Visit note: drawing robot kit

I saw a toy brand that sells build-it-yourself science kits through a large retail chain. The chain reopens the price every year and expects about two percent off each time. They want a vibrating drawing robot that scribbles with felt pens as it shakes. Children from eight up build it themselves with a screwdriver. Volume is 100,000 kits a year, and the aim is €3.00 ex works without batteries.

What they need:
- It uses their own set of three felt pens, in three colours, 8.5 mm across the barrel and 128 mm long without the cap. A pen must not slip under 3 N along its length.
- The child changes the drawing by hand, without swapping parts. Whatever is set must stay put against 0.03 N·m. A small rebuild should give a second kind of pattern.
- It needs character: a face, and hands that can be posed.
- It runs on AA alkaline cells (IEC LR6, at most 14.5 x 50.5 mm) for at least two hours of drawing.
- It weighs no more than 140 g ready to draw, and survives a fall from a 750 mm table.
- Set up to draw, it stays within a 240 mm circle, so that it works on an A3 sheet.
- The loose kit fits their standard box, 240 x 170 x 60 mm inside.
- It is used indoors and must pass EN 71-1 and EN 62115. They stressed three points: no fingers on anything that moves fast, no short circuit with a straight pin, and no harm from a cell put in backwards.

On our side, we are a moulder of small plastic goods. Our toolroom builds moulds with no more than two side cores, and the bench can spare about four minutes a kit, so most of the building has to be left to the child.

**Design reasoning**

**How it stands and walks**

1. The pens are the only legs. Wheels with a trailing pen would need axles and gearing, and only the pen would mark. Three pens always touch the paper together; a fourth would need its height set each time.

2. An off-centre weight on an upright motor shaft does the shaking. On a level shaft the same force would act up and down, and at several times the robot's weight it would make all three pens hop at once. Upright, it pushes round in a circle and unloads the nibs in turn.
   - Unbalance: 2.1 g at about 7 mm is 15 g·mm. At 5,500 rpm (576 rad/s) that gives 5 N.
   - Lifting a nib: the nibs stand about 90 mm out, so the tipping line is 45 mm from the centre and 1.2 N x 45 mm = 54 N·mm is needed. The weight spins about 20 mm above the robot's centre of mass, which lies near the plate, and this gives 5 x 20 = 100 N·mm. This is an estimate to be tested.

3. The weight is moulded in acetal. A zinc slug would be smaller, but a 20.6 mm plastic disc is heavy enough, fits under the guard and suits the price.

4. The motor is a stock 130 size with a 2 mm shaft, and the weight goes straight on it.
   - The front bush carries about 6.5 N because of the overhang. On 2 x 2 mm that is 1.6 MPa, and at 0.58 m/s it gives 0.9 MPa·m/s, about half of what oiled sintered bronze usually takes.
   - At a friction of 0.05 the two bushes use about 0.4 of the motor's 0.5 N·mm. The speed therefore has to be measured.

5. There is one cell. A second would add 23 g to the estimated 120 to 130 g and break the 140 g limit. The motor is wound to run on 1.5 V.

6. The tower has two motor seats 17.5 mm apart. Moving the motor and its cover shifts the shaking off centre, which gives the second pattern for no extra pieces.

**Arms that stay where a child puts them**

7. Each arm has bolted hinges: swing at the plate, tilt at the pen holder, and one for the claw. A 10 mm ball joint would need a squeeze of 30 / (0.3 x 5) = 20 N that creeping plastic must keep up for years. A bolt can be tightened again.
   - 3 N along a pen, 14 mm from the tilt bolt, turns it with 42 N·mm. Two faces at 4 mm mean radius and a friction of 0.3 need 42 / (2 x 0.3 x 4) = 17.5 N. Closing the fork takes an estimated 30 N more. An M3 bolt gives this with a light turn.

8. All nine pivots use one M3 x 10 bolt and nut, with seats 7 mm apart. The child cannot pick the wrong bolt. The bolt's tip lies 6.5 mm from the joint's middle, and the bosses reach 7.2 to 7.5 mm so that it stays inside. They meet the plate at about 57° of swing, some 4° sooner than bosses 1.5 mm lower.

9. The swing bolts sit 42 mm from the centre, the tilt bolts 15 mm further out and the pens 14 mm beyond those. With the pens leaning about 15°, the claws reach 107 mm. Using the whole 120 mm would make each support 13 mm longer and raise the bending at the plate from 3 x 29 = 87 to 126 N·mm for no better drawing.

10. Two identical straps clamp each pen. Their saddles close to 8.2 mm on the 8.5 mm barrel, so each strap springs 0.15 mm. Taken as a beam between the bolts, a strap presses with 4 N if its ends are free and 16 N if they are fixed. With two straps and a friction of 0.3, the pen then holds 2 to 10 N.

**Cell, wires and guard**

11. The cell lies in an open bay under the plate. A lid would be one more mould and one more loose piece. Two springy lips 12.7 mm apart press the cell upwards, and the end spring, with 2.28 N/mm x 5.5 mm = 12.5 N, slides it against the lips' friction on to the plus contact.
    - The plus contact lies 0.55 mm behind its guides. A cell's pip reaches it; the flat end of a reversed cell does not.
    - The solder tags lie 2.6 mm deep between cheeks, with the cell between them, so that no straight pin reaches both.

12. The child joins the motor's leads without solder. A push-in cap traps two bared ends in a brass eyelet, so no plugs have to be bought or crimped. Slotted clips hold the leads meanwhile. The leads stay under the plate, and the motor's have slack for the second seat.

13. A clear dome covers the weight in both seats, with about 1.9 mm beside it and 2.3 mm above. It is polycarbonate because clear polystyrene is brittle in a fall.

**Making**

- Base plate, motor cover, eyes, supports, holder halves and claws: moulded ABS. It is tough, and the plate's studs can be heat staked.
- The plate needs no side core: slots beside the cell let the tool form the lips. The support takes both permitted side cores.
- Weight: acetal, with a bore of three crush ribs. Dome: PC from a polished tool. Terminal caps: PP, with one core slide.
- Contacts: stamped brass, nickel plated, one shape for both ends. Spring: coiled steel wire.
- Bought: motor with leads, switch, eyelets, rubber pad, screws, bolts, nuts, pens.

**Building and service**

1. The bench solders the spring and the battery and switch leads, fits the contacts, stakes the switch and eyelets, and sticks the pad in the cover.
2. The child pushes the motor in from below, screws on its cover and presses on the weight.
3. The supports are bolted on, then the paired holder halves, then the claws.
4. The leads go in their clips and the caps in the eyelets.
5. The dome is screwed on and the eyes click in.
6. The cell goes in, then the pens.

To change seats, the dome, weight and cover come off. Pens and cell change without tools.

**Check against the brief**

The model does not yet have one change called for below: the stops at the tilt bolts.

- 240 mm circle: missed, since a child can set the pens outside it. At the drawn plate height the robot keeps within it with the pens leaning out by up to 30°. It is 214 mm over the claws at 15°, 222 mm with the arms straight out, and 224 mm over the nibs at 30°. Missed beyond about 34°, where the nibs leave the circle, and sooner if the plate is set higher. Missed too with the plate 35 mm lower and the pens leaning in by 30°: 244 mm over their tops. Before release, stops at each tilt bolt must end the lean both ways in time; their angles have to be worked out for the highest and the lowest plate and for one tipped by pens set at unequal heights, and they will cost some of the drawings.
- 140 g: to be weighed. The estimate is 120 to 130 g (cell 23, motor 17, pens 14, the rest 66 to 76).
- Box: the largest piece, the plate, is 104 mm across and about 30 mm high. Packing is to be tested. Assembled, the robot is 125 mm high and would not fit.
- Pen slip at 3 N: to be tested, since the low end of the estimate falls short. The plastic also relaxes, and tightening does not restore this grip. If a pen slips, new or after long clamping, the saddles must close to less than 8.2 mm.
- 0.03 N·m: met by calculation at swing and tilt with the bolts tightened. At the claw it is to be tested, since that bolt also has to spring the straps on to the pen. Plain nuts may shake loose and need retightening; if they do so in a drawing trial, the bolts must get a locking patch on the thread.
- Two hours: to be tested. 0.5 A x 2 h = 1 Ah is within an AA cell, but below about 4,000 rpm the force falls to 2.6 N and the nibs barely lift. Should the speed drop that far within two hours, the weight must be cored less and the bushes reckoned again.
- Second pattern: provided by the second seat; to be tested.
- Drawing changed by hand: met, by swing, tilt and pen height. Face and posable hands: met.
- Fall: to be tested. The 4.5 mm eye stalks and the claws' 2 mm necks are thin and exposed, and whichever breaks must be made thicker.
- EN 71-1 and EN 62115: to be tested. The dome, sunk tags and recessed plus contact are there for the three stressed points. The eyelets and switch pins are open from below, so a pin has to be tried there too. Bolt tips lie 0.7 to 1 mm inside their bosses, and at least 0.4 mm even if a bolt is 0.3 mm over length; bosses 1.5 mm lower would leave them 0.5 to 0.8 mm proud. A stalled motor draws about 1.5 A with no fuse. Before release the heat with the shaft held has to be measured; if it is over the standard's limit, a self-resetting fuse must go in the plus lead, at some cost in speed and bench time.
- Two side cores: met. Four bench minutes: to be timed, with five solder joints and eight stakes.
- Built by a child of eight with a screwdriver: to be tried. Hexagonal seats hold the nuts, but the weight takes about 25 N to press on.
- €3.00: not costed, nor is the two percent off each year. Before release a costing at 100,000 kits has to show both the price and where the first €0.06 can come off. Served by the plastic weight, the stock motor, the lidless bay, one bolt size, and one mould each for all holder halves and supports.
- Other trade-offs: a front arm swings fully past the eyes only with its pen upright. With an arm swung about 38° and its holder tilted beyond about 40°, the holder's end rubs the plate's corner; the stops at the tilt bolts will end the lean before that.

design.py (build123d, millimetres) builds the pieces and their assembly, and ends with product, the parts list, where each made piece names the folder of its shop programs. Its other words: bodies: what moves as one, the first standing still; joins: how the copies of a body hold; joints: a tree, each at 0 in the pose drawn; holds_by: the pair that keeps a setting, or hand, or load; flexible: thin and springy; stops: copies that meet at the end of a range; cables: drawn only; order: each copy with the way it comes from, and how far; show: about six seconds of the product at work; set: formed after fitting; yearly: how many are made in a year; spec: the ratings, loads, sizes and flows of such a product; drives: what moves each axis; tools: tool points with their payload. Part 1 of 2:

FILE: design.py
"""Doodling robot: three felt pens carry a plate that an off-centre weight shakes."""
import math

from build123d import *


DRAFT = 0.6
WALL = 1.5
EDGE = 0.3
LEAD_IN = 0.3

# Plate. Its top face is z = 0 of the piece, the central motor seat its origin.
PLATE_TOP = 68.5
PLATE_R = 52
PLATE_T = 2
ARM_BEARINGS = (210, 330, 90)
LUG_R = 42
LUG_TIP = 50
LUG_CORNER = 2.2
LUG_PAD_D, LUG_PAD_LEAD = 11.6, 0.4
SCALLOP_AT = 52.6
SCALLOP_ANGLE = 17.5
SCALLOP_R = 9.4

# Motor tower and its two seats for a 130 frame motor; the motor and its cover go into either
SEAT_PITCH = 17.5
SEAT_YS = (0, -SEAT_PITCH)
SEAT_D = 20.3
SEAT_FLATS = 15.3
COLLAR_HOLE = 6.3
TOWER_H = 13.3
TOWER_WALL = 1.8
SKIRT_Z = -11.2
MOTOR_Z = TOWER_H - TOWER_WALL  # the seats' roof, on which the cover's pad presses the motor's front face
SEAT_RIB_R, SEAT_RIB_L, SEAT_RIB_TAPER, SEAT_RIB_GRIP = 0.7, 8, 2.5, 0.07  # four crush ribs centre the can

# Motor cover
COVER_SCREW_X = 16
COVER_BOSS_D = 6.6
COVER_FLOOR, COVER_CLEAR = 1.5, 0.7
COVER_TAG_ROOM = 10.4
COVER_EAR_T = 1.6
COVER_HEAD_HOLE = 4.7
TAIL_PLAY = 0.15
PAD_D, PAD_TOP_D, PAD_T, PAD_SQUEEZE = 8, 6.7, 2, 0.4  # a stock rubber bumper, which clamps the motor with about 55 N
LEAD_Y, LEAD_NOTCH_DEPTH = 8.6, 1.6
SCREW_PILOT, PILOT_DEPTH = 1.85, 8.5
SCREW_HOLE = 2.6

# 130 frame motor: front face at z = 0, shaft up
MOTOR_D, MOTOR_FLATS = 20, 15
CAN_L, CAN_T, MOTOR_L, TAIL_L, TAIL_D = 20.5, 0.5, 25, 2, 10
COLLAR_D, COLLAR_H = 6, 1.6
SHAFT_D, SHAFT_OUT = 2, 9.5
BUSH_D, BUSH_L = 4.4, 2
CORE_D, CORE_TOP, CORE_L = 12.6, -5.5, 8
COMMUTATOR_D, COMMUTATOR_TOP, COMMUTATOR_L = 3.8, -18.5, 5.5
POLE_T, POLE_SHOE_T, POLE_SLOT, CORE_HUB_D = 1.8, 0.9, 1.6, 4
COIL_AT, COIL_L, COIL_T = 2.3, 2.4, 1.5
MAGNET_W, MAGNET_L, AIR_GAP = 12, 12, 0.35
BRUSH_T, END_CAP_FLOOR, END_PLAY = 0.2, 0.8, 0.15
TAG_X, TAG_TIP, TAG_Z, TAG_W = 4, 9.8, -23.6, 1
COVER_DEPTH = SKIRT_Z - MOTOR_Z + MOTOR_L + COVER_CLEAR
PAD_DEPTH = SKIRT_Z - MOTOR_Z + MOTOR_L + TAIL_L + PAD_T - PAD_SQUEEZE

# Weight
WEIGHT_D = 20.6
WEIGHT_T = 6.5
WEIGHT_OFFSET = 7
WEIGHT_Z = 16
WEIGHT_WALL = 2.8
WEIGHT_FOOT_R = 0.4
WEIGHT_BORE, WEIGHT_GUIDE_L = 2.2, 2
WEIGHT_GRIP, WEIGHT_RIB_ROOT = 1.9, 0.25  # three crush ribs, which go on and off the shaft with about 25 N
WEIGHT_ANGLE = 200

# Dome
DOME_R = 21.3
DOME_H = 26
DOME_WALL = 1.2
DOME_DRAFT = 2.5
DOME_CROWN_R = 4.5
DOME_FLANGE_R = 23.5
DOME_EAR_R = 3.3
DOME_SCREW_X = 27.3
DOME_Y = -SEAT_PITCH / 2
DOME_BOSS_D, DOME_BOSS_Z = 5, -PILOT_DEPTH

# Eyes
EYE_X, EYE_Y = 21.3, -41.3
SOCKET_D, SOCKET_H = 9.3, 12.7
SOCKET_RIB_D, SOCKET_RIB_H, SOCKET_RIB_ANGLE = 1.7, 10.4, 60
STALK_D = 4.5
PEG_SOLID, PEG_SLOT, PEG_FLAT, PEG_PLAY = 5, 1.8, 1.3, 0.15
PEG_BARB, PEG_BARB_W, PEG_BARB_L, PEG_BARB_ROOM = 0.55, 2, 1.8, 6.3
PEG_L = SOCKET_H + PEG_BARB_L
STALK_RISE, STALK_BEND_R, STALK_LEAN, STALK_REACH = 4.4, 6, 30, 13.4
STALK_COLLAR_D, STALK_COLLAR_L, STALK_COLLAR_AT = 5.8, 1.8, 0.8
EYE_D, EYE_DEPTH, EYE_RIM, EYE_CUP = 19.6, 8, 1.5, 4.3
PUPIL_D, PUPIL_RIM, PUPIL_H = 10.4, 1.4, 2.7
EYE_BACK_RECESS = 1.8
EYE_CENTRE = (STALK_BEND_R * (1 - math.cos(math.radians(STALK_LEAN))) + STALK_REACH * math.sin(math.radians(STALK_LEAN)),
              STALK_RISE + STALK_BEND_R * math.sin(math.radians(STALK_LEAN)) + STALK_REACH * math.cos(math.radians(STALK_LEAN)))

# Battery bay for one IEC LR6 (AA) cell, 13.7 to 14.5 across and 50.5 long at most, with a pip of 1 at least, lying along x
CELL_D, CELL_L = 14.3, 50.3
BAY_Y = 24
BAY_HALF = 7.5
BAY_PLUS_X = -33.7
BAY_Z = -17
BAY_RETURN = 3.2
CELL_Z = -PLATE_T - CELL_D / 2
SLOT_HALF_L, SLOT_W = 19, 3
LIP_HALF, LIP_RAMP_Z, LIP_Z, LIP_END_Z, LIP_WALL = 6.35, -8.8, -11.15, -15, 1.3  # as moulded; the thinnest cell springs each lip 0.1
LIP_HALF_L, LIP_WALL_TIP_X, LIP_WALL_FOOT_X, LIP_WALL_FOOT_R = 10, 11, 12, 5
GUIDE_GAP, GUIDE_T, GUIDE_H = 1, 1.25, 3
CONTACT_T, CONTACT_BEND_R, CONTACT_CORNER = 0.4, 0.4, 0.3
CONTACT_HALF, CONTACT_TOP, CONTACT_FOOT = 7.3, -5.5, 4
BARB_X, BARB_HALF = -2, 7.8  # each barb bites 0.25 into the bay's wall
CONTACT_SIDE = ((CONTACT_TOP, CONTACT_HALF - 0.8), (CONTACT_TOP + 0.8, CONTACT_HALF), (BARB_X - 1.6, CONTACT_HALF), (BARB_X - 0.3, BARB_HALF),
                (BARB_X + 0.3, BARB_HALF), (BARB_X + 0.6, CONTACT_HALF), (CONTACT_FOOT, CONTACT_HALF))
DIMPLE_D, DIMPLE_H = 2, 1.3  # 0.55 behind the guides: any pip reaches it, a reversed cell does not
PIP_D, PIP_H, PIP_Y = 1, 0.7, 5.3
CONTACT_TAG_X, CONTACT_TAG_W, CONTACT_TAG_L, CONTACT_TAG_HOLE = 4.8, 3, 4, 1.2
CONTACT_TAG_Z = CELL_Z - CONTACT_TAG_X
SHROUD_GAP, SHROUD_T, SHROUD_L = 3.8, 1.5, 4.6  # two cheeks, between which each tag and its solder joint lie sunk
SPRING_D, SPRING_WIRE, SPRING_FITTED, SPRING_FREE = 5.8, 0.6, 5, 10.5  # slides the cell through the lips on to the plus dimple
CELL_PLUS_X = BAY_PLUS_X + CONTACT_T + DIMPLE_H
BAY_MINUS_X = CELL_PLUS_X + CELL_L + SPRING_FITTED + CONTACT_T

# Wire terminals
TERMINAL_X, TERMINAL_Y, TERMINAL_Z, TERMINAL_BOSS_D = 25.5, 2, -10.5, 7.8
EYELET_D, EYELET_T, EYELET_L, EYELET_FLANGE, EYELET_BEND_R = 5, 0.3, 6, 7.5, 0.2
EYELET_PLAY, EYELET_STUD_R, EYELET_STUD_ANGLE, STUD_POST_D = 0.25, 4.95, 30, 3
EYELET_STUD_D, EYELET_HEAD_D, EYELET_HEAD_H = 2.2, 4.2, 0.9
CAP_HEAD_D, CAP_HEAD_T, CAP_CORE_D, CAP_CORE_L = 7.5, 2, 2.4, 2.6
CAP_STEM_D, CAP_STEM_L = 4.2, 2.8  # leaves 0.2 in the eyelet for the 0.38 strands
CAP_PRONG_D, CAP_PRONG_Z, CAP_SLIT, CAP_SLIT_END = 3.8, 3.4, 1.2, 1.6
CAP_BARB, CAP_BARB_W, CAP_NOSE_D, CAP_NOSE_L = 0.3, 2.2, 3.4, 2
CAP_CATCH_Z = EYELET_HEAD_H + EYELET_T + EYELET_L
CAP_L = CAP_CATCH_Z + CAP_NOSE_L

# Leads, 28 AWG, and the slotted posts that grip their insulation
LEAD_D, LEAD_BEND_R, LEAD_GRIP = 1, 3.5, 0.85
LEAD_Z = TERMINAL_Z - EYELET_T - EYELET_HEAD_H / 2
CLIP_T, CLIP_PITCH, CLIP_Z, CLIP_DEPTH, CLIP_RIB_T = WALL, 2.1, -13, 2.3, 1.2
CLIP_Y = 8.8
PLUS_CLIP_X, PLUS_CLIP_Y = BAY_PLUS_X - WALL / 2, 13.6  # a wing of the bay's end wall

# Switch
SWITCH_X, SWITCH_Y = 32.3, 21.3
FRAME_W, FRAME_L, FRAME_H, FRAME_T = 8.6, 20, 1.2, 1.1
WELL_DEPTH = 1.6
SWITCH_SEAT_Z = -2.6
SWITCH_W, SWITCH_L, SWITCH_H = 7, 17, 5.5
SWITCH_LUG_L, SWITCH_LUG_T, SWITCH_LUG_PITCH = 27, 0.5, 23
SWITCH_PIN_PITCH, SWITCH_PIN_W, SWITCH_PIN_T, SWITCH_PIN_L = 5, 1.8, 0.5, 3
SLIDER_H, SLIDER_PLAY = 3, 0.1
STAKE_D, STAKE_HEAD_D, STAKE_HEAD_H = 2, 3.2, 0.6
LEVER_W, LEVER_L, LEVER_TOP = 3, 3.6, 4.6
SWITCH_TRAVEL = 5

ARM_W = 12
BOSS_D, BOSS_BLEND_R = 9.2, 2
FORK_BOSS_TOP = 7.5  # the bolt's tip, 6.5 from the middle, lies sunk in it
BOLT_HOLE = 3.2
HEX_FLATS = 5.7  # takes an ISO 4032 M3 nut
BOLT_SEAT = 3.5
STRAP_T = 1.6
TONGUE_T = 2 * STRAP_T
FORK_PLAY = 0.2  # the bolt draws the cheeks in by this much
FORK_GAP = TONGUE_T + FORK_PLAY
FORK_THROAT = 10.3
FORK_MOUTH_X, FORK_MOUTH_L, FORK_FLARE = -4.7, 1.5, 0.6  # lead-in
SUPPORT_L = 15
HOLDER_L = 26
HOLDER_PEN_X = 14
HOLDER_TAIL = 5.3
DOWEL_Y, DOWEL_D, DOWEL_L, DOWEL_PLAY = 3.8, 1.6, 1.3, 0.2
HOLDER_BOSS_TOP = 7.2  # sinks the bolt's tip too
SADDLE_R = 4.3
SADDLE_DEPTH = 4.1  # less than the pen's radius, so that each strap is sprung 0.15 on it
GUSSET_Y, GUSSET_T, GUSSET_L, GUSSET_H = 2.7, 1.1, 2, 2
CLAW_L = 21.5
CLAW_D, CLAW_BORE, CLAW_T = 14, 5.4, 4
CLAW_MOUTH = ((2, 1.3), (7.5, 3.3))
CLAW_EYE_D, CLAW_NECK_W, CLAW_NECK_T = 12, 8.8, 2
CLAW_RIB_XS, CLAW_RIB_W, CLAW_RIB_L = (9.1, 12.2), 1.6, 9.4

# Felt pens, bought filled and capped; the caps come off for drawing. The nib's point is at z = 0
PEN_D, PEN_L = 8.5, 128
PEN_NOSE = ((1.65, 4.2), (1.85, 8), (2.25, 8.2), (2.45, 12.8), (4.1, 15.2), (PEN_D / 2, 17))
PEN_BLENDS = (0.3, 0.1, 0.3, 2, 1, 3, EDGE)
NIB_D, NIB_POINT_R, NIB_POINT_L = 1.9, 0.45, 2.6
NIB_L, NIB_SHOULDER_Z, NIB_SHANK_D, NIB_SEAT_D = 25, 9, 1.2, 1.85  # the tapered seat squeezes the fibre
PEN_THROAT_D, PEN_CHAMBER_D, PEN_CHAMBER_Z, PEN_VENT_D, PEN_VENT_Z = 1.35, 2.6, 10.2, 1, 11.3
PEN_BORE_LOW, PEN_BORE_TOP, PEN_PRESS = 5, 7, 0.08
PLUG_L, PLUG_CORE_D, PLUG_ROOF = 6, 4.4, 1.2
PLUG_LAND, PLUG_RING, PLUG_RING_Z = 2.9, 0.16, -1.5
RESERVOIR_D, RESERVOIR_Z = 4.9, 17

# Settings of the blue, red and yellow arms
ARM_NAMES = ("blue", "red", "yellow")
SWINGS = (1, -5.5, 0)
TILTS = (14, 15.5, 15.5)
CLAW_TILTS = (25, 23, 18)
PEN_TURNS = (-90, 90, 90)  # the vents face away

# Degrees from straight, to about where the support meets the plate, the pen the body, and the claw the pen.
# The eyes let a front arm swing all the way only with its pen upright
SWING_RANGE, TILT_RANGE, CLAW_RANGE = 55, (-79, 63), 93

ON_BASE = (Align.CENTER, Align.CENTER, Align.MIN)
UNDER = (Align.CENTER, Align.CENTER, Align.MAX)
FORKS = (Plane.XY, Plane((SUPPORT_L, 0, 0), x_dir=(-1, 0, 0), z_dir=(0, 1, 0)))


def level(z):
    return Plane.XY.offset(z)


def lean(height, angle=DRAFT):
    return abs(height) * math.tan(math.radians(angle))


def seats_outline(wall, z):
    """The outline round both motor seats, wall outside them."""
    with BuildSketch(level(z)) as outline:
        with Locations((0, -SEAT_PITCH / 2)):
            SlotCenterToCenter(SEAT_PITCH, SEAT_D + 2 * wall, rotation=90)
            Rectangle(2 * SEAT_D, SEAT_PITCH + SEAT_FLATS + 2 * wall, mode=Mode.INTERSECT)
    return outline.sketch


def make_base_plate(staked=True):
    """With staked=False the studs stand as moulded."""
    with BuildPart() as plate:
        # Disc with three lugs, a scallop on each side of each
        with BuildSketch():
            Circle(PLATE_R)
            for side in (-1, 1):
                with PolarLocations(SCALLOP_AT, 3, ARM_BEARINGS[0] + side * SCALLOP_ANGLE):
                    Circle(SCALLOP_R, mode=Mode.SUBTRACT)
            with PolarLocations(LUG_TIP + 2, 3, ARM_BEARINGS[0]):
                Rectangle(4, 2 * SCALLOP_R, mode=Mode.SUBTRACT)
            fillet([v for v in vertices() if Vector(v).length < PLATE_R - 0.1], LUG_CORNER)
            fillet([v for v in vertices() if Vector(v).length > PLATE_R - 0.1], 1)
        extrude(amount=-PLATE_T)
        fillet(edges().group_by(Axis.Z)[-1], EDGE)
        with Locations((0, 0, -PLATE_T / 2)), PolarLocations(LUG_R, 3, ARM_BEARINGS[0]):
            add(lug_pad())
            with Locations((0, 0, TONGUE_T / 2)):
                CounterSinkHole(BOLT_HOLE / 2, BOLT_HOLE / 2 + LEAD_IN, TONGUE_T, 90)

        # Motor tower, and the skirt that carries the seats on below the plate
        loft([seats_outline(TOWER_WALL, 0), seats_outline(TOWER_WALL - lean(TOWER_H, 1), TOWER_H)], ruled=True)
        fillet(edges().group_by(Axis.Z)[-1], 0.8)
        extrude(seats_outline(TOWER_WALL, -PLATE_T), SKIRT_Z + PLATE_T, taper=DRAFT)
        cover_screws = [(side * COVER_SCREW_X, y) for side in (-1, 1) for y in SEAT_YS]
        with BuildSketch(level(-PLATE_T)):
            with Locations(*cover_screws):
                Circle(COVER_BOSS_D / 2)
            with Locations(*[(0, y) for y in SEAT_YS]):
                Rectangle(2 * COVER_SCREW_X, WALL)
            with GridLocations(SEAT_D + TOWER_WALL, 1, 2, 1):
                Rectangle(WALL, COVER_TAG_ROOM + COVER_FLOOR, align=(Align.CENTER, Align.MIN))  # these shut the cover's lead slots
        extrude(amount=SKIRT_Z + PLATE_T, taper=DRAFT)
        with BuildSketch(level(MOTOR_Z)):
            add(seats_outline(0, 0))
            with Locations((0, -SEAT_PITCH / 2)):
                Rectangle(2 * SEAT_D, SEAT_PITCH - SEAT_FLATS, mode=Mode.SUBTRACT)
        extrude(amount=SKIRT_Z - MOTOR_Z - 1, taper=-DRAFT, mode=Mode.SUBTRACT)
        rib_x, rib_y = (size / 2 + SEAT_RIB_R - SEAT_RIB_GRIP for size in (MOTOR_D, MOTOR_FLATS))
        with Locations(*[(0, y, MOTOR_Z) for y in SEAT_YS]):
            Cylinder(COLLAR_HOLE / 2, TOWER_WALL, align=ON_BASE, mode=Mode.SUBTRACT)
            Cone(COLLAR_HOLE / 2 + LEAD_IN, COLLAR_HOLE / 2 - LEAD_IN, 2 * LEAD_IN, align=ON_BASE, mode=Mode.SUBTRACT)
            with Locations((-rib_x, 0), (rib_x, 0), (0, -rib_y), (0, rib_y)):
                Cone(SEAT_RIB_R - lean(SEAT_RIB_L, SEAT_RIB_TAPER), SEAT_RIB_R, SEAT_RIB_L, align=UNDER)
        with Locations(*[(x, y, SKIRT_Z) for x, y in cover_screws]):
            Cone(SCREW_PILOT / 2 + lean(PILOT_DEPTH) / 2, SCREW_PILOT / 2 - lean(PILOT_DEPTH) / 2, PILOT_DEPTH, align=ON_BASE, mode=Mode.SUBTRACT)

        # Bosses for the dome's screws
        with BuildSketch(level(-PLATE_T)):
            with Locations((-DOME_SCREW_X, DOME_Y), (DOME_SCREW_X, DOME_Y)):
                Circle(DOME_BOSS_D / 2)
        extrude(amount=DOME_BOSS_Z + PLATE_T, taper=1)
        with Locations((-DOME_SCREW_X, DOME_Y), (DOME_SCREW_X, DOME_Y)):
            Cone(SCREW_PILOT / 2 - lean(PILOT_DEPTH) / 2, SCREW_PILOT / 2 + lean(PILOT_DEPTH) / 2, PILOT_DEPTH, align=UNDER, mode=Mode.SUBTRACT)

        # Ribbed eye sockets, with room under each for the barbs of its eye
        for side in (-1, 1):
            with Locations((side * EYE_X, EYE_Y)):
                add(eye_socket(side * SOCKET_RIB_ANGLE))
            with Locations((side * EYE_X, EYE_Y, -PLATE_T)):
                Cylinder(PEG_BARB_ROOM / 2, PLATE_T, align=ON_BASE, mode=Mode.SUBTRACT)

        # Battery bay: two ends, each with guides for a contact, and a notch and two cheeks for its tag
        for x, way in ((BAY_PLUS_X, 1), (BAY_MINUS_X, -1)):
            with BuildSketch(level(-PLATE_T)):
                with Locations((x + way * (BAY_RETURN - WALL) / 2, BAY_Y)):
                    Rectangle(BAY_RETURN + WALL, 2 * (BAY_HALF + WALL))
                with Locations((x + way * BAY_RETURN, BAY_Y)):
                    Rectangle(2 * BAY_RETURN, 2 * BAY_HALF, mode=Mode.SUBTRACT)
                with Locations((x + way * (GUIDE_GAP + GUIDE_T / 2), BAY_Y)), GridLocations(1, 2 * BAY_HALF - GUIDE_H, 1, 2):
                    Rectangle(GUIDE_T, GUIDE_H)
                with Locations((x - way * SHROUD_L / 2, BAY_Y)), GridLocations(1, SHROUD_GAP + SHROUD_T, 1, 2):
                    Rectangle(SHROUD_L, SHROUD_T)
            extrude(amount=BAY_Z + PLATE_T, taper=DRAFT)
            with BuildSketch(level(CONTACT_TAG_Z)):
                with Locations((x, BAY_Y)):
                    Rectangle(2 * WALL, SHROUD_GAP)
            extrude(amount=BAY_Z - CONTACT_TAG_Z, taper=-DRAFT, mode=Mode.SUBTRACT)

        # Two springy side walls whose lips press the cell against the plate; the slots let the mould form the lips
        with Locations((0, BAY_Y)), GridLocations(1, 2 * BAY_HALF - SLOT_W, 1, 2):
            Box(2 * SLOT_HALF_L, SLOT_W, PLATE_T, align=UNDER, mode=Mode.SUBTRACT)
        for turn in (0, 180):
            with Locations(Location((0, BAY_Y, 0), (0, 0, turn))):
                add(bay_wall())

        # Terminal bosses, each with three studs that are staked over the eyelet's flange
        seat_r, depth = (EYELET_D + EYELET_PLAY) / 2, -TERMINAL_Z - PLATE_T
        for side in (-1, 1):
            with Locations((side * TERMINAL_X, TERMINAL_Y, TERMINAL_Z)):
                Cone(TERMINAL_BOSS_D / 2, TERMINAL_BOSS_D / 2 + lean(depth, 1), depth, align=ON_BASE)
                with PolarLocations(EYELET_STUD_R, 3, EYELET_STUD_ANGLE):
                    Cone(STUD_POST_D / 2, STUD_POST_D / 2 + lean(depth, 1), depth, align=ON_BASE)
                    add(stud(EYELET_STUD_D, EYELET_HEAD_D, EYELET_HEAD_H, EYELET_T, staked))
                Cone(seat_r + LEAD_IN, seat_r - LEAD_IN, 2 * LEAD_IN, align=ON_BASE, mode=Mode.SUBTRACT)
                Cone(seat_r, seat_r - lean(depth), depth, align=ON_BASE, mode=Mode.SUBTRACT)

        # Clips that hold each terminal's two leads while its cap goes in, and one for the long battery lead
        with Locations((-TERMINAL_X, CLIP_Y), (TERMINAL_X, CLIP_Y)):
            add(lead_clip(2))
        with BuildSketch(level(-PLATE_T)):
            with Locations((-TERMINAL_X, CLIP_Y), (TERMINAL_X, CLIP_Y)):
                Rectangle(CLIP_RIB_T, CLIP_Y - TERMINAL_Y - EYELET_FLANGE / 2 + EDGE, align=(Align.CENTER, Align.MAX))
        extrude(amount=TERMINAL_Z + PLATE_T, taper=DRAFT)
        with Locations(Location((PLUS_CLIP_X, PLUS_CLIP_Y, 0), (0, 0, 90))):
            add(lead_clip(1))

        # Framed well for the switch lever, and the switch's seat with two studs
        with Locations((SWITCH_X, SWITCH_Y)):
            add(switch_frame())
        with Locations((SWITCH_X, SWITCH_Y, -PLATE_T)):
            Box(FRAME_W, SWITCH_LUG_L, -SWITCH_SEAT_Z - PLATE_T, align=UNDER)
        with BuildSketch(level(-WELL_DEPTH)):
            with Locations((SWITCH_X, SWITCH_Y)):
                RectangleRounded(FRAME_W - 2 * FRAME_T, FRAME_L - 2 * FRAME_T, 0.5)
        extrude(amount=WELL_DEPTH + FRAME_H, taper=-1, mode=Mode.SUBTRACT)
        with Locations((SWITCH_X, SWITCH_Y)):
            Box(LEVER_W + 0.8, LEVER_L + SWITCH_TRAVEL + 0.8, -SWITCH_SEAT_Z, align=UNDER, mode=Mode.SUBTRACT)
        with Locations((SWITCH_X, SWITCH_Y, SWITCH_SEAT_Z)), GridLocations(1, SWITCH_LUG_PITCH, 1, 2):
            add(stud(STAKE_D, STAKE_HEAD_D, STAKE_HEAD_H, SWITCH_LUG_T, staked))
    return plate.part


def lug_pad():
    """The friction faces of a lug, chamfered to enter the support's fork"""
    with BuildPart(mode=Mode.PRIVATE) as pad:
        Cylinder(LUG_PAD_D / 2, TONGUE_T)
        chamfer(edges().filter_by(GeomType.CIRCLE), LUG_PAD_LEAD)
    return pad.part


def stud(d, head_d, head_h, grip, staked):
    """A heat stake that hangs from z = 0 and holds a sheet of thickness grip."""
    with BuildPart(mode=Mode.PRIVATE) as pin:
        Cylinder(d / 2, grip, align=UNDER)
        with Locations((0, 0, -grip)):
            if staked:
                Cylinder(head_d / 2, head_h, align=UNDER)
            else:
                Cylinder(d / 2, head_h * (head_d / d) ** 2, align=UNDER)
    return pin.part


def lead_slot(depth):
    """The section of a slot that pinches a lead; its flared mouth is at y = 0, its floor below."""
    side = ((LEAD_GRIP / 2 + LEAD_IN / 2, 0), (LEAD_GRIP / 2, -LEAD_IN), (LEAD_GRIP / 2, -depth))
    with BuildSketch(mode=Mode.PRIVATE) as slot:
        Polygon(*[(-x, y) for x, y in side], *side[::-1], align=None)
    return slot.sketch


def lead_clip(leads):
    """A post under the plate, with a slot along y for each lead."""
    with BuildPart(mode=Mode.PRIVATE) as clip:
        with BuildSketch(level(-PLATE_T)):
            Rectangle((leads + 1) * CLIP_PITCH - LEAD_GRIP + 2 * lean(CLIP_Z), CLIP_T)
        extrude(amount=CLIP_Z + PLATE_T, taper=DRAFT)
        with BuildSketch(Plane((0, 0, CLIP_Z), x_dir=(1, 0, 0), z_dir=(0, 1, 0))):
            with GridLocations(CLIP_PITCH, 1, leads, 1):
                add(lead_slot(CLIP_DEPTH))
        extrude(amount=CLIP_T, both=True, mode=Mode.SUBTRACT)
    return clip.part


def eye_socket(rib_angle):
    with BuildPart(mode=Mode.PRIVATE) as socket:
        Cone(SOCKET_D / 2 + lean(SOCKET_H) / 2, SOCKET_D / 2 - lean(SOCKET_H) / 2, SOCKET_H, align=ON_BASE)
        fillet(edges().sort_by(Axis.Z)[-1], 0.5)
        with PolarLocations(SOCKET_D / 2, 4, rib_angle):
            Cone(SOCKET_RIB_D / 2 + lean(SOCKET_RIB_H), SOCKET_RIB_D / 2, SOCKET_RIB_H - SOCKET_RIB_D / 2, align=ON_BASE)
            with Locations((0, 0, SOCKET_RIB_H - SOCKET_RIB_D / 2)):
                Sphere(SOCKET_RIB_D / 2)

        # The hole is round above and D-shaped below; the step between them stops the eye
        waist_r, waist_z = (STALK_D + PEG_PLAY) / 2, SOCKET_H - PEG_SOLID
        with Locations((0, 0, waist_z)):
            Cone(waist_r, waist_r + lean(PEG_SOLID), PEG_SOLID, align=ON_BASE, mode=Mode.SUBTRACT)
        with BuildSketch(level(waist_z)):
            Circle(waist_r)
            with Locations((0, PEG_FLAT + PEG_PLAY)):
                Rectangle(SOCKET_D, SOCKET_D, align=(Align.CENTER, Align.MIN), mode=Mode.SUBTRACT)
        extrude(amount=-waist_z, taper=-DRAFT, mode=Mode.SUBTRACT)
    return socket.part


def switch_frame():
    with BuildPart(mode=Mode.PRIVATE) as frame:
        with BuildSketch():
            RectangleRounded(FRAME_W, FRAME_L, 1.3)
        extrude(amount=FRAME_H)
        fillet(edges().group_by(Axis.Z)[-1], 0.4)
    return frame.part


def bay_wall():
    """One side wall of the battery bay, about the bay's middle line. Its foot runs out in a radius short of the slot's corners, so that no notch lies where it springs."""
    tip_y = BAY_HALF - lean(LIP_END_Z)
    with BuildPart(mode=Mode.PRIVATE) as wall:
        with BuildSketch(Plane.XZ):
            Polygon((-LIP_WALL_FOOT_X, -PLATE_T), (-LIP_WALL_TIP_X, LIP_END_Z), (LIP_WALL_TIP_X, LIP_END_Z), (LIP_WALL_FOOT_X, -PLATE_T), align=None)
            plate_strip = Rectangle(2 * SLOT_HALF_L, PLATE_T, align=(Align.CENTER, Align.MAX))
            fillet(vertices().filter_by_position(Axis.X, -LIP_WALL_FOOT_X - EDGE, LIP_WALL_FOOT_X + EDGE).group_by(Axis.Y)[-1], LIP_WALL_FOOT_R)
            add(plate_strip, mode=Mode.SUBTRACT)
        extrude(amount=2 * BAY_HALF, both=True)
        with BuildSketch(Plane.YZ):
            Polygon((tip_y, LIP_END_Z), (tip_y + LIP_WALL, LIP_END_Z), (BAY_HALF + LIP_WALL, -PLATE_T), (BAY_HALF, -PLATE_T), align=None)
        extrude(amount=SLOT_HALF_L, both=True, mode=Mode.INTERSECT)
        with BuildSketch(Plane.YZ):
            Polygon((LIP_HALF, LIP_Z), (LIP_HALF, LIP_Z - 0.5), (BAY_HALF, LIP_END_Z), (BAY_HALF, LIP_RAMP_Z), align=None)
        extrude(amount=LIP_HALF_L, both=True)
    return wall.part


def cover_outline(wall):
    """Round like the motor on one side, square over its solder tags on the other."""
    with BuildSketch(mode=Mode.PRIVATE) as shape:
        Circle(SEAT_D / 2 + wall)
        Rectangle(2 * SEAT_D, SEAT_FLATS + 2 * wall, mode=Mode.INTERSECT)
        Rectangle(SEAT_D + 2 * wall, COVER_TAG_ROOM + wall, align=(Align.CENTER, Align.MIN))
        fillet(vertices().group_by(Axis.Y)[-1], 0.5 + wall)
    return shape.sketch


def make_motor_cover():
    """A cup with two ears that clamps the motor in either seat; its rim is z = 0."""
    height, well_r = COVER_DEPTH + COVER_FLOOR, (TAIL_D + TAIL_PLAY) / 2
    with BuildPart() as cover:
        with BuildSketch():
            add(cover_outline(COVER_FLOOR))
            SlotCenterToCenter(2 * COVER_SCREW_X, COVER_BOSS_D + 0.6)
        extrude(amount=-height, taper=1)
        fillet(edges().group_by(Axis.Z)[0], 0.4)
        extrude(cover_outline(0.1), -COVER_DEPTH, taper=1, mode=Mode.SUBTRACT)
        with GridLocations(2 * COVER_SCREW_X, 1, 2, 1):
            Cylinder(SCREW_HOLE / 2, height, align=UNDER, mode=Mode.SUBTRACT)
            with Locations((0, 0, -COVER_EAR_T)):
                Cone(COVER_HEAD_HOLE / 2 + lean(height), COVER_HEAD_HOLE / 2, height, align=UNDER, mode=Mode.SUBTRACT)

        # A well centres the motor's tail and holds the pad
        well_h = PAD_DEPTH - COVER_DEPTH
        with Locations((0, 0, -height)):
            Cone(well_r + COVER_FLOOR - lean(well_h, 1), well_r + COVER_FLOOR, well_h, align=UNDER)
        fillet(edges().sort_by(Axis.Z)[0], 0.8)
        with Locations((0, 0, -COVER_DEPTH)):
            Cone(well_r - lean(well_h), well_r, well_h, align=UNDER, mode=Mode.SUBTRACT)
            Cone(well_r - LEAD_IN, well_r + LEAD_IN, 2 * LEAD_IN, align=UNDER, mode=Mode.SUBTRACT)

        # A slot in each side grips a motor lead
        with BuildSketch(Plane.YZ):
            with Locations((LEAD_Y, 0)):
                add(lead_slot(LEAD_NOTCH_DEPTH))
        extrude(amount=SEAT_D, both=True, mode=Mode.SUBTRACT)
    return cover.part


def make_motor_pad():
    """A self-adhesive bumper, stuck on at z = 0 and drawn unsqueezed."""
    with BuildPart() as pad:
        Cone(PAD_TOP_D / 2, PAD_D / 2, PAD_T, align=UNDER)
    return pad.part


def make_weight():
    """A disc on z = 0 whose bore, at the origin, lies off its centre."""
    with BuildPart() as weight:
        with BuildSketch():
            with Locations((WEIGHT_OFFSET, 0)):
                Circle(WEIGHT_D / 2)
        extrude(amount=WEIGHT_T, taper=DRAFT)
        fillet(edges().sort_by(Axis.Z)[-1], 1)
        fillet(edges().sort_by(Axis.Z)[0], WEIGHT_FOOT_R)

        # Cored from below round a hub
        core_r, core_h, hub_r = WEIGHT_D / 2 - WEIGHT_WALL, WEIGHT_T - WEIGHT_WALL, WEIGHT_WALL
        with Locations((WEIGHT_OFFSET, 0)):
            Cone(core_r, core_r - lean(core_h, 1), core_h, align=ON_BASE, mode=Mode.SUBTRACT)
        Cone(hub_r, hub_r + lean(core_h, 1), core_h, align=ON_BASE)

        # The bore is plain at its mouth, to guide the shaft on to the ribs; the shaft's end stops on its floor
        bore_r, grip_r = WEIGHT_BORE / 2, WEIGHT_GRIP / 2
        with BuildSketch():
            Circle(bore_r)
            with PolarLocations(0, 3):
                Polygon((0, 0), (bore_r, -WEIGHT_RIB_ROOT / 2), (bore_r, WEIGHT_RIB_ROOT / 2), align=None, mode=Mode.SUBTRACT)
            Circle(grip_r)
        extrude(amount=MOTOR_Z + SHAFT_OUT - WEIGHT_Z, mode=Mode.SUBTRACT)
        with BuildSketch(Plane.XZ):
            Polygon((0, 0), (bore_r + LEAD_IN, 0), (bore_r, LEAD_IN), (bore_r, WEIGHT_GUIDE_L), (bore_r - LEAD_IN, WEIGHT_GUIDE_L + 3 * LEAD_IN), (0, WEIGHT_GUIDE_L + 3 * LEAD_IN), align=None)
        revolve(axis=Axis.Z, mode=Mode.SUBTRACT)
    return weight.part


def dome_form(inset):
    with BuildPart(mode=Mode.PRIVATE) as form:
        with BuildSketch():
            SlotCenterToCenter(SEAT_PITCH, 2 * (DOME_R - inset), rotation=90)
        extrude(amount=DOME_H - inset, taper=DOME_DRAFT)
        fillet(edges().group_by(Axis.Z)[-1], DOME_CROWN_R - inset)
    return form.part


def make_dome():
    with BuildPart() as dome:
        with BuildSketch():
            SlotCenterToCenter(SEAT_PITCH, 2 * DOME_FLANGE_R, rotation=90)
            SlotCenterToCenter(2 * DOME_SCREW_X, 2 * DOME_EAR_R)
            fillet([v for v in vertices() if abs(abs(v.X) - DOME_FLANGE_R) < 0.1 and abs(v.Y) < DOME_EAR_R + 0.1], 3)
        extrude(amount=DOME_WALL)
        fillet(edges().group_by(Axis.Z)[-1], EDGE)
        add(dome_form(0))
        add(dome_form(DOME_WALL), mode=Mode.SUBTRACT)
        with GridLocations(2 * DOME_SCREW_X, 1, 2, 1):
            Cylinder(SCREW_HOLE / 2, DOME_WALL, align=ON_BASE, mode=Mode.SUBTRACT)
    return dome.part


def make_right_eye():
    """The stalk rises along y from the origin; the eye looks along z."""
    with BuildPart() as eye:
        with BuildLine() as path:
            rise = Line((0, 0), (0, STALK_RISE))
            bend = JernArc(rise @ 1, rise % 1, STALK_BEND_R, -STALK_LEAN)
            reach = PolarLine(bend @ 1, STALK_REACH, 90 - STALK_LEAN)
        with BuildSketch(Plane.XZ):
            Circle(STALK_D / 2)
        sweep(path=path.line)
        for at, way in ((rise @ 1 - (0, STALK_COLLAR_AT), rise % 1), (reach @ 0 + (reach % 0) * STALK_COLLAR_AT, reach % 0)):
            with Locations(Plane(at, z_dir=way)):
                add(stalk_collar())

        # Cup with a ring in it
        with Locations(EYE_CENTRE):
            add(eye_cup())
            with Locations((0, 0, EYE_DEPTH / 2 - EYE_CUP)):
                Cone(EYE_D / 2 - EYE_RIM - lean(EYE_CUP, 3), EYE_D / 2 - EYE_RIM, EYE_CUP, align=ON_BASE, mode=Mode.SUBTRACT)
                Cylinder(PUPIL_D / 2, PUPIL_H, align=ON_BASE)
                Cylinder(PUPIL_D / 2 - PUPIL_RIM, PUPIL_H, align=ON_BASE, mode=Mode.SUBTRACT)
            with Locations((0, 0, -EYE_DEPTH / 2)):
                Cone(EYE_D / 2 - EYE_RIM, EYE_D / 2 - EYE_RIM - 0.5, EYE_BACK_RECESS, align=ON_BASE, mode=Mode.SUBTRACT)
        for z in (EYE_DEPTH / 2, EYE_DEPTH / 2 - EYE_CUP + PUPIL_H, EYE_DEPTH / 2 - EYE_CUP):
            fillet([e for e in edges().filter_by(GeomType.CIRCLE).filter_by_position(Axis.Z, z - 0.01, z + 0.01) if STALK_COLLAR_D / 2 < e.radius < EYE_D / 2 - EYE_RIM + 0.01 and e.is_closed], 0.4)
        add(eye_peg())
    return eye.part


def eye_peg():
    """The stalk runs on into the socket as a peg with a flat and two barbed prongs"""
    radius = STALK_D / 2
    with BuildPart(mode=Mode.PRIVATE) as peg:
        with BuildSketch():
            Polygon((0, PEG_BARB / 2 - SOCKET_H), (0, -PEG_L), (radius - LEAD_IN, -PEG_L), (radius + PEG_BARB, -SOCKET_H - PEG_BARB), (radius + PEG_BARB, -SOCKET_H - PEG_BARB / 2),
                    (radius, PEG_BARB / 2 - SOCKET_H), align=None)
        revolve(axis=Axis.Y)
        Box(SOCKET_D, 2 * PEG_L, PEG_BARB_W, mode=Mode.INTERSECT)
        with BuildSketch():
            Polygon((0, 0), (0, -PEG_L), (radius - 2 * LEAD_IN, -PEG_L), (radius, -SOCKET_H), (radius, 0), align=None)
        revolve(axis=Axis.Y)
        with Locations((0, -PEG_SOLID, -PEG_FLAT)):
            Box(SOCKET_D, PEG_L, STALK_D, align=(Align.CENTER, Align.MAX, Align.MAX), mode=Mode.SUBTRACT)
        with BuildSketch():
            with Locations((0, -PEG_SOLID - PEG_L / 2)):
                SlotOverall(PEG_L, PEG_SLOT, rotation=90)
        extrude(amount=radius, both=True, mode=Mode.SUBTRACT)
    return peg.part


def stalk_collar():
    with BuildPart(mode=Mode.PRIVATE) as collar:
        Cylinder(STALK_COLLAR_D / 2, STALK_COLLAR_L)
        fillet(edges().filter_by(GeomType.CIRCLE), 0.6)
    return collar.part


def eye_cup():
    with BuildPart(mode=Mode.PRIVATE) as cup:
        with BuildSketch():
            Circle(EYE_D / 2)
        extrude(amount=EYE_DEPTH / 2, both=True, taper=1)
        fillet(edges().sort_by(Axis.Z)[0:1] + edges().sort_by(Axis.Z)[-1:], 0.6)
    return cup.part


def make_left_eye():
    with BuildPart() as eye:
        add(make_right_eye())
        mirror(about=Plane.YZ, mode=Mode.REPLACE)
    return eye.part


def fork_blank():
    """One fork of the support before it is slit: a round-ended slab, and a bolt boss that blends into the other fork's cheeks."""
    with BuildPart(mode=Mode.PRIVATE) as fork:
        with BuildSketch():
            Circle(ARM_W / 2)
            Rectangle(SUPPORT_L, ARM_W, align=(Align.MIN, Align.CENTER))
        extrude(amount=BOLT_SEAT, both=True)
        fillet(edges().filter_by(GeomType.CIRCLE).filter_by(lambda e: abs(e.center().Z) > EDGE), EDGE)
        with BuildSketch():
            Circle(BOSS_D / 2)
            Rectangle(ARM_W / 2, 2 * BOLT_SEAT, align=(Align.MIN, Align.CENTER))
            fillet(vertices().filter_by_position(Axis.X, 0, BOSS_D / 2), BOSS_BLEND_R)
        extrude(amount=FORK_BOSS_TOP, both=True, taper=DRAFT)
    return fork.part


def fork_slot(reach):
    """The room between a fork's cheeks, flared at its mouth; it runs reach past the bolt and to each side."""
    half = FORK_GAP / 2
    side = ((FORK_THROAT, half), (FORK_MOUTH_X, half), (FORK_MOUTH_X - FORK_MOUTH_L, half + FORK_FLARE), (-reach, half + FORK_FLARE))
    with BuildPart(mode=Mode.PRIVATE) as slot:
        with BuildSketch(Plane.XZ):
            Polygon(*side, *[(x, -z) for x, z in side[::-1]], align=None)
        extrude(amount=reach, both=True, taper=-DRAFT)
    return slot.part


def make_arm_support():
    """Two like forks at right angles: the swing bolt on z, the tilt bolt along y."""
    with BuildPart() as support:
        with Locations(*FORKS):
            add(fork_blank())
        for fork in FORKS:
            with Locations(fork):
                add(fork_slot(ARM_W), mode=Mode.SUBTRACT)
            for side in (-1, 1):
                seat = Plane(fork.origin + fork.z_dir * side * BOLT_SEAT, x_dir=fork.x_dir, z_dir=fork.z_dir * side)
                with BuildSketch(seat):
                    RegularPolygon(HEX_FLATS / 2, 6, major_radius=False, rotation=30)
                extrude(amount=ARM_W / 2, taper=-1, mode=Mode.SUBTRACT)
                with Locations(seat):
                    CounterSinkHole(BOLT_HOLE / 2, BOLT_HOLE / 2 + LEAD_IN, BOLT_SEAT, 90)
    return support.part


def make_holder_half():
    """A springy strap with a pen saddle: the tilt bolt at the origin, the clamp's middle plane at z = 0."""
    head_z, centre_z, outer_r = CLAW_NECK_T / 2, SADDLE_DEPTH - SADDLE_R, SADDLE_R + STRAP_T
    with BuildPart() as half:
        with BuildSketch(Plane.XZ):
            with Locations((HOLDER_PEN_X, 0)):
                Rectangle(HOLDER_L, STRAP_T, align=(Align.MAX, Align.MIN))
            with Locations((HOLDER_PEN_X, head_z)):
                Rectangle(HOLDER_L, STRAP_T, align=Align.MIN)
            with Locations((HOLDER_PEN_X, centre_z)):
                Circle(outer_r)
                Circle(SADDLE_R, mode=Mode.SUBTRACT)
            with Locations((HOLDER_PEN_X, 0)):
                Rectangle(2 * HOLDER_L, ARM_W, align=(Align.CENTER, Align.MAX), mode=Mode.SUBTRACT)
            with Locations((HOLDER_PEN_X, head_z)):
                Rectangle(HOLDER_L, ARM_W, align=(Align.MIN, Align.MAX), mode=Mode.SUBTRACT)
        extrude(amount=ARM_W, both=True)
        with BuildSketch():
            with Locations(((HOLDER_L + ARM_W / 2 - HOLDER_TAIL) / 2, 0)):
                SlotOverall(HOLDER_L + ARM_W / 2 + HOLDER_TAIL, ARM_W)
        extrude(amount=ARM_W, taper=DRAFT, mode=Mode.INTERSECT)
        ends = edges().filter_by(GeomType.CIRCLE).filter_by(lambda e: abs(e.center().X - HOLDER_PEN_X) > outer_r)
        fillet(ends.filter_by_position(Axis.Z, STRAP_T - 0.01, head_z + STRAP_T + 0.01), EDGE)

        # Lead-in for the pen at both ends of the saddle
        for turn in (90, -90):
            with Locations(Location((HOLDER_PEN_X, 0, centre_z), (turn, 0, 0))), Locations((0, 0, ARM_W / 2)):
                Cone(SADDLE_R - LEAD_IN, SADDLE_R + LEAD_IN, 2 * LEAD_IN, align=UNDER, mode=Mode.SUBTRACT)

        # Two gussets on each side of the saddle
        for way, z in ((-1, STRAP_T), (1, head_z + STRAP_T)):
            foot, top = (HOLDER_PEN_X + way * math.sqrt(outer_r**2 - (h - centre_z) ** 2) for h in (z, z + GUSSET_H))
            with BuildSketch(Plane.XZ.offset(-GUSSET_Y), Plane.XZ.offset(GUSSET_Y)):
                with BuildLine():
                    Polyline((foot + way * GUSSET_L, z), (top, z + GUSSET_H), (foot - way * 0.6, z), close=True)
                make_face()
            extrude(amount=GUSSET_T / 2, both=True)

        # Boss with a recess for the nut or the bolt's head
        with Locations((HOLDER_L, 0, head_z + STRAP_T)):
            Cone(BOSS_D / 2, BOSS_D / 2 - lean(HOLDER_BOSS_TOP, 1), HOLDER_BOSS_TOP - head_z - STRAP_T, align=ON_BASE)
        fillet(edges().filter_by(GeomType.CIRCLE).filter_by_position(Axis.Z, HOLDER_BOSS_TOP - 0.01, HOLDER_BOSS_TOP + 0.01), EDGE)
        with BuildSketch(level(BOLT_SEAT)):
            with Locations((HOLDER_L, 0)):
                RegularPolygon(HEX_FLATS / 2, 6, major_radius=False, rotation=30)
        extrude(amount=ARM_W / 2, taper=-1, mode=Mode.SUBTRACT)
        with Locations((0, 0, STRAP_T), (HOLDER_L, 0, BOLT_SEAT)):
            CounterSinkHole(BOLT_HOLE / 2, BOLT_HOLE / 2 + LEAD_IN, BOLT_SEAT, 90)

        # A dowel and a hole, which lie inside the fork, line up the two halves of a holder
        with Locations((0, DOWEL_Y)):
            Cylinder(DOWEL_D / 2, DOWEL_L, align=UNDER)
        chamfer(edges().sort_by(Axis.Z)[0], LEAD_IN)
        with Locations((0, -DOWEL_Y)):
            Cylinder((DOWEL_D + DOWEL_PLAY) / 2, STRAP_T, align=ON_BASE, mode=Mode.SUBTRACT)
    return half.part


def make_claw():
    """An open C on a ribbed neck, its bolt on z."""
    with BuildPart() as claw:
        with BuildSketch():
            Circle(CLAW_EYE_D / 2)
            Rectangle(CLAW_L - CLAW_BORE, CLAW_NECK_W, align=(Align.MIN, Align.CENTER))
            Circle(BOLT_HOLE / 2, mode=Mode.SUBTRACT)
        extrude(amount=CLAW_NECK_T / 2, both=True)
        chamfer([e for e in edges().filter_by(GeomType.CIRCLE) if e.radius < BOLT_HOLE and abs(e.center().Z) > LEAD_IN], LEAD_IN)
        with BuildSketch():
            with Locations(*[(x, 0) for x in CLAW_RIB_XS]):
                RectangleRounded(CLAW_RIB_W, CLAW_RIB_L, EDGE)
            with Locations((CLAW_L, 0)):
                Circle(CLAW_D / 2)
        extrude(amount=CLAW_T / 2, both=True, taper=1)
        fillet([e for e in edges().filter_by(GeomType.CIRCLE) if e.radius > CLAW_D / 2 - 0.1 and abs(e.center().Z) > CLAW_T / 2 - 0.01], EDGE)
        with BuildSketch():
            with Locations((CLAW_L, 0)):
                Circle(CLAW_BORE / 2)
                Polygon(*[(x, -y) for x, y in CLAW_MOUTH], *CLAW_MOUTH[::-1], align=None)
        extrude(amount=CLAW_T / 2, both=True, taper=-1, mode=Mode.SUBTRACT)
    return claw.part


def plug_ring(radius, top):
    """Downward from top: the ring in the barrel's mouth, or its groove in the plug."""
    return [(radius - depth, top + PLUG_RING_Z + z) for depth, z in ((0, 0.6), (PLUG_RING, 0.2), (PLUG_RING, -0.2), (0, -0.6))]

def make_pen_barrel():
    """The nib stops on a shoulder; a vent in the nose, which the pen's cap shuts in with the nib, lets air in as the ink runs out."""
    mouth_r, chamber_r, tip_z = PEN_BORE_TOP / 2, PEN_CHAMBER_D / 2, PEN_NOSE[0][1]
    bore = ((mouth_r, PEN_L), *plug_ring(mouth_r, PEN_L), (mouth_r, PEN_L - PLUG_LAND), (PEN_BORE_LOW / 2, RESERVOIR_Z), (chamber_r + lean(2, 2), PEN_NOSE[3][1]), (chamber_r, PEN_CHAMBER_Z),
            (PEN_THROAT_D / 2, PEN_CHAMBER_Z), (PEN_THROAT_D / 2, NIB_SHOULDER_Z), (NIB_SEAT_D / 2, NIB_SHOULDER_Z), (NIB_SEAT_D / 2 + lean(NIB_SHOULDER_Z - tip_z), tip_z))
    with BuildPart() as barrel:
        with BuildSketch(Plane.XZ):
            Polygon(*PEN_NOSE, (PEN_D / 2, PEN_L), *bore, align=None)
            for corner, radius in zip((*PEN_NOSE, (PEN_D / 2, PEN_L)), PEN_BLENDS):
                fillet(vertices().sort_by_distance((*corner, 0))[0], radius)
        revolve(axis=Axis.Z)
        with Locations(Plane((0, 0, PEN_VENT_Z), z_dir=(1, 0, 0))):
            Cylinder(PEN_VENT_D / 2, PEN_D, align=ON_BASE, mode=Mode.SUBTRACT)
    return barrel.part


def make_pen_plug():
    """Its top face is z = 0, flush with the barrel's end."""
    with BuildPart() as plug:
        land, nose = (PEN_BORE_TOP + PEN_PRESS) / 2, PEN_BORE_TOP / 2 - LEAD_IN
        with BuildSketch(Plane.XZ):
            Polygon((0, 0), (0, -PLUG_L), (nose - lean(PLUG_L), -PLUG_L), (nose, -PLUG_LAND - 2 * LEAD_IN), (land, -PLUG_LAND), *plug_ring(land, 0)[::-1], (land, 0), align=None)
        revolve(axis=Axis.Z)
        with Locations((0, 0, -PLUG_ROOF)):
            Cone(PLUG_CORE_D / 2, PLUG_CORE_D / 2 - lean(PLUG_L, 1), PLUG_L - PLUG_ROOF, align=UNDER, mode=Mode.SUBTRACT)
    return plug.part


def make_nib():
    with BuildPart() as nib:
        with BuildSketch(Plane.XZ):
            with BuildLine():
                point = CenterArc((0, NIB_POINT_R), NIB_POINT_R, -90, 65)
                flank = TangentArc(point @ 1, (NIB_D / 2, NIB_POINT_L), tangent=point % 1)
                Polyline(flank @ 1, (NIB_D / 2, NIB_SHOULDER_Z), (NIB_SHANK_D / 2, NIB_SHOULDER_Z), (NIB_SHANK_D / 2, NIB_L), (0, NIB_L), (0, 0))
            make_face()
        revolve(axis=Axis.Z)
    return nib.part


def make_ink_reservoir():
    with BuildPart() as reservoir:
        with Locations((0, 0, RESERVOIR_Z)):
            Cylinder(RESERVOIR_D / 2, PEN_L - PLUG_L - RESERVOIR_Z, align=ON_BASE)
            Cylinder(NIB_SHANK_D / 2, NIB_L - RESERVOIR_Z, align=ON_BASE, mode=Mode.SUBTRACT)
    return reservoir.part


def make_battery_contact():
    """Its dimple meets the cell's cap at one end of the bay, and seats the spring at the other."""
    bend_x = CONTACT_TAG_X - CONTACT_BEND_R
    with BuildPart() as contact:
        with BuildSketch():
            Polygon(*[(x, -y) for x, y in CONTACT_SIDE], *CONTACT_SIDE[::-1], align=None)
            Rectangle(bend_x, CONTACT_TAG_W, align=(Align.MIN, Align.CENTER))
            fillet(vertices().filter_by_position(Axis.X, CONTACT_FOOT - 0.01, CONTACT_FOOT + 0.01), CONTACT_CORNER)
        extrude(amount=CONTACT_T)

        # The dimple, and two pips that wedge the plate behind its guides
        for x, y, d, h in ((0, 0, DIMPLE_D, DIMPLE_H), (BARB_X, -PIP_Y, PIP_D, PIP_H), (BARB_X, PIP_Y, PIP_D, PIP_H)):
            for z, mode in ((CONTACT_T, Mode.ADD), (0, Mode.SUBTRACT)):
                with Locations((x, y, z)):
                    Cone(d / 2 + h, d / 2, h, align=ON_BASE, mode=mode)

        # Solder tag, bent out through the notch in the bay's end; its lead is soldered on before the contact goes in
        with BuildSketch(Plane.XZ):
            with Locations((bend_x, -CONTACT_BEND_R)):
                Circle(CONTACT_BEND_R + CONTACT_T)
                Circle(CONTACT_BEND_R, mode=Mode.SUBTRACT)
                Rectangle(CONTACT_TAG_L, CONTACT_TAG_L, align=Align.MIN, mode=Mode.INTERSECT)
            with Locations((CONTACT_TAG_X, -CONTACT_BEND_R)):
                Rectangle(CONTACT_T, CONTACT_TAG_L - CONTACT_BEND_R, align=(Align.MIN, Align.MAX))
        extrude(amount=CONTACT_TAG_W / 2, both=True)
        with Locations((CONTACT_TAG_X, 0, CONTACT_TAG_W / 2 - CONTACT_TAG_L)):
            Cylinder(CONTACT_TAG_HOLE / 2, 4 * CONTACT_T, rotation=(0, 90, 0), mode=Mode.SUBTRACT)
    return contact.part


def make_battery_spring():
    """The room that the coil takes up with a cell in the bay."""
    with BuildPart() as spring:
        Cylinder(SPRING_D / 2, SPRING_FITTED, align=ON_BASE)
        Cylinder(SPRING_D / 2 - SPRING_WIRE, SPRING_FITTED, align=ON_BASE, mode=Mode.SUBTRACT)
    return spring.part


def make_terminal_eyelet():
    outer, inner = EYELET_D / 2, EYELET_D / 2 - EYELET_T
    with BuildPart() as eyelet:
        with BuildSketch(Plane.XZ):
            Polygon((inner, -EYELET_T), (EYELET_FLANGE / 2, -EYELET_T), (EYELET_FLANGE / 2, 0), (outer, 0), (outer, EYELET_L), (inner, EYELET_L), align=None)
            fillet(vertices().sort_by_distance((inner, -EYELET_T, 0))[0], EYELET_BEND_R + EYELET_T)
            fillet(vertices().sort_by_distance((outer, 0, 0))[0], EYELET_BEND_R)
        revolve(axis=Axis.Z)
    return eyelet.part


def make_terminal_cap():
    """Its hollow stem presses two bared wire ends on the eyelet's wall, and its head pinches their insulation.
    Two prongs click in behind the eyelet's end, and let go at about 20 N. The head's underside is z = 0."""
    bore_r, stem_r, prong_r, nose_r = EYELET_D / 2 - EYELET_T, CAP_STEM_D / 2, CAP_PRONG_D / 2, CAP_NOSE_D / 2
    barb_r, crest_z = bore_r + CAP_BARB, CAP_CATCH_Z + CAP_BARB
    with BuildPart() as cap:
        with BuildSketch(Plane.XZ):
            Polygon((0, CAP_CATCH_Z - bore_r), (barb_r, crest_z), (barb_r, crest_z + 0.2), (nose_r, CAP_L), (0, CAP_L), align=None)
        revolve(axis=Axis.Z)
        Box(CAP_HEAD_D, CAP_BARB_W, CAP_L, align=ON_BASE, mode=Mode.INTERSECT)
        with BuildSketch(Plane.XZ):
            Polygon((0, 0), (stem_r, 0), (stem_r, CAP_STEM_L), (prong_r, CAP_PRONG_Z), (prong_r, crest_z), (nose_r - LEAD_IN, CAP_L), (0, CAP_L), align=None)
        revolve(axis=Axis.Z)
        with BuildSketch(Plane.XZ):
            Polygon((-CAP_SLIT / 2, CAP_PRONG_Z), (CAP_SLIT / 2, CAP_PRONG_Z), (CAP_SLIT_END / 2, CAP_L), (-CAP_SLIT_END / 2, CAP_L), align=None)
            fillet(vertices().group_by(Axis.Y)[0], 0.4)
        extrude(amount=stem_r, both=True, mode=Mode.SUBTRACT)
        Cylinder(CAP_HEAD_D / 2, CAP_HEAD_T, align=UNDER)
        fillet(edges().sort_by(Axis.Z)[0], 0.5)
        with Locations((0, 0, -CAP_HEAD_T)):
            Cone(CAP_CORE_D / 2 + lean(CAP_HEAD_T + CAP_CORE_L, 1), CAP_CORE_D / 2, CAP_HEAD_T + CAP_CORE_L, align=ON_BASE, mode=Mode.SUBTRACT)
    return cap.part


def make_switch_case():
    """The mounting face is z = 0. Steel frame, insulating base and pins as one piece"""
    with BuildPart() as case:
        with BuildSketch():
            RectangleRounded(SWITCH_W, SWITCH_LUG_L, 1)
            with GridLocations(1, SWITCH_LUG_PITCH, 1, 2):
                Circle(STAKE_D / 2 + 0.1, mode=Mode.SUBTRACT)
        extrude(amount=-SWITCH_LUG_T)
        Box(SWITCH_W, SWITCH_L, SWITCH_H, align=UNDER)
        Box(LEVER_W + 2 * SLIDER_PLAY, LEVER_L + SWITCH_TRAVEL, SWITCH_LUG_T, align=UNDER, mode=Mode.SUBTRACT)
        with Locations((0, 0, -SWITCH_LUG_T)):
            Box(SWITCH_W - 2 * SWITCH_LUG_T, SWITCH_L - 2 * SWITCH_LUG_T, SLIDER_H + SLIDER_PLAY, align=UNDER, mode=Mode.SUBTRACT)
        with Locations((0, 0, -SWITCH_H)), GridLocations(1, SWITCH_PIN_PITCH, 1, 3):
            Box(SWITCH_PIN_W, SWITCH_PIN_T, SWITCH_PIN_L, align=UNDER)
    return case.part


def make_switch_lever():
    with BuildPart() as lever:
        with Locations((0, 0, -SWITCH_LUG_T - SLIDER_PLAY)):
            Box(SWITCH_W - 2 * (SWITCH_LUG_T + SLIDER_PLAY), SWITCH_L - 2 * (SWITCH_LUG_T + SLIDER_PLAY) - SWITCH_TRAVEL, SLIDER_H, align=UNDER)
            Box(LEVER_W, LEVER_L, LEVER_TOP - SWITCH_SEAT_Z + SWITCH_LUG_T + SLIDER_PLAY, align=ON_BASE)
        chamfer(edges().group_by(Axis.Z)[-1].filter_by(Axis.X), 0.2)
    return lever.part


def motor_section(inset, z):
    with BuildSketch(level(z)) as shape:
        Circle(MOTOR_D / 2 - inset)
        Rectangle(MOTOR_D, MOTOR_FLATS - 2 * inset, mode=Mode.INTERSECT)
    return shape.sketch


def make_motor_can():
    with BuildPart() as can:
        extrude(motor_section(0, 0), -CAN_L)
        fillet(edges().group_by(Axis.Z)[-1], 0.6)
        extrude(motor_section(CAN_T, -CAN_T), -CAN_L, mode=Mode.SUBTRACT)
        Cylinder(COLLAR_D / 2, COLLAR_H, align=ON_BASE)
        Cylinder(BUSH_D / 2, 2 * COLLAR_H, mode=Mode.SUBTRACT)
    return can.part


def make_motor_magnet():
    with BuildPart() as magnet:
        with BuildSketch(level(CORE_TOP + (MAGNET_L - CORE_L) / 2)):
            Circle(MOTOR_D / 2 - CAN_T)
            Circle(CORE_D / 2 + AIR_GAP, mode=Mode.SUBTRACT)
            Rectangle(MOTOR_D, MAGNET_W, align=(Align.MIN, Align.CENTER), mode=Mode.INTERSECT)
        extrude(amount=-MAGNET_L)
    return magnet.part


def make_motor_bush():
    with BuildPart() as bush:
        Cylinder(BUSH_D / 2, BUSH_L, align=UNDER)
        Cylinder(SHAFT_D / 2 + 0.02, BUSH_L, align=UNDER, mode=Mode.SUBTRACT)
    return bush.part


def make_motor_brush():
    """A leaf that bears on the commutator and leaves the end cap as a solder tag; built about its middle height."""
    inner = COMMUTATOR_D / 2
    path = ((inner, -2.5), (inner, 1.5), (TAG_X - BRUSH_T / 2, 5), (TAG_X - BRUSH_T / 2, TAG_TIP))
    with BuildPart() as brush:
        with BuildSketch():
            Polygon(*[(x + BRUSH_T, y) for x, y in path], *path[::-1], align=None)
        extrude(amount=TAG_W / 2, both=True)
    return brush.part


def make_motor_end_cap():
    with BuildPart() as cap:
        extrude(motor_section(0, -CAN_L), CAN_L - MOTOR_L)
        extrude(motor_section(WALL, -CAN_L), CAN_L - MOTOR_L + END_CAP_FLOOR, mode=Mode.SUBTRACT)
        with Locations((0, 0, -MOTOR_L)):
            Cylinder(TAIL_D / 2, TAIL_L, align=UNDER)
        with Locations((0, 0, END_CAP_FLOOR - MOTOR_L)):
            Cylinder(BUSH_D / 2, BUSH_L, align=UNDER, mode=Mode.SUBTRACT)
        with Locations((-TAG_X, MOTOR_FLATS / 2, TAG_Z), (TAG_X, MOTOR_FLATS / 2, TAG_Z)):
            Box(BRUSH_T, 3 * WALL, TAG_W, mode=Mode.SUBTRACT)
    return cap.part
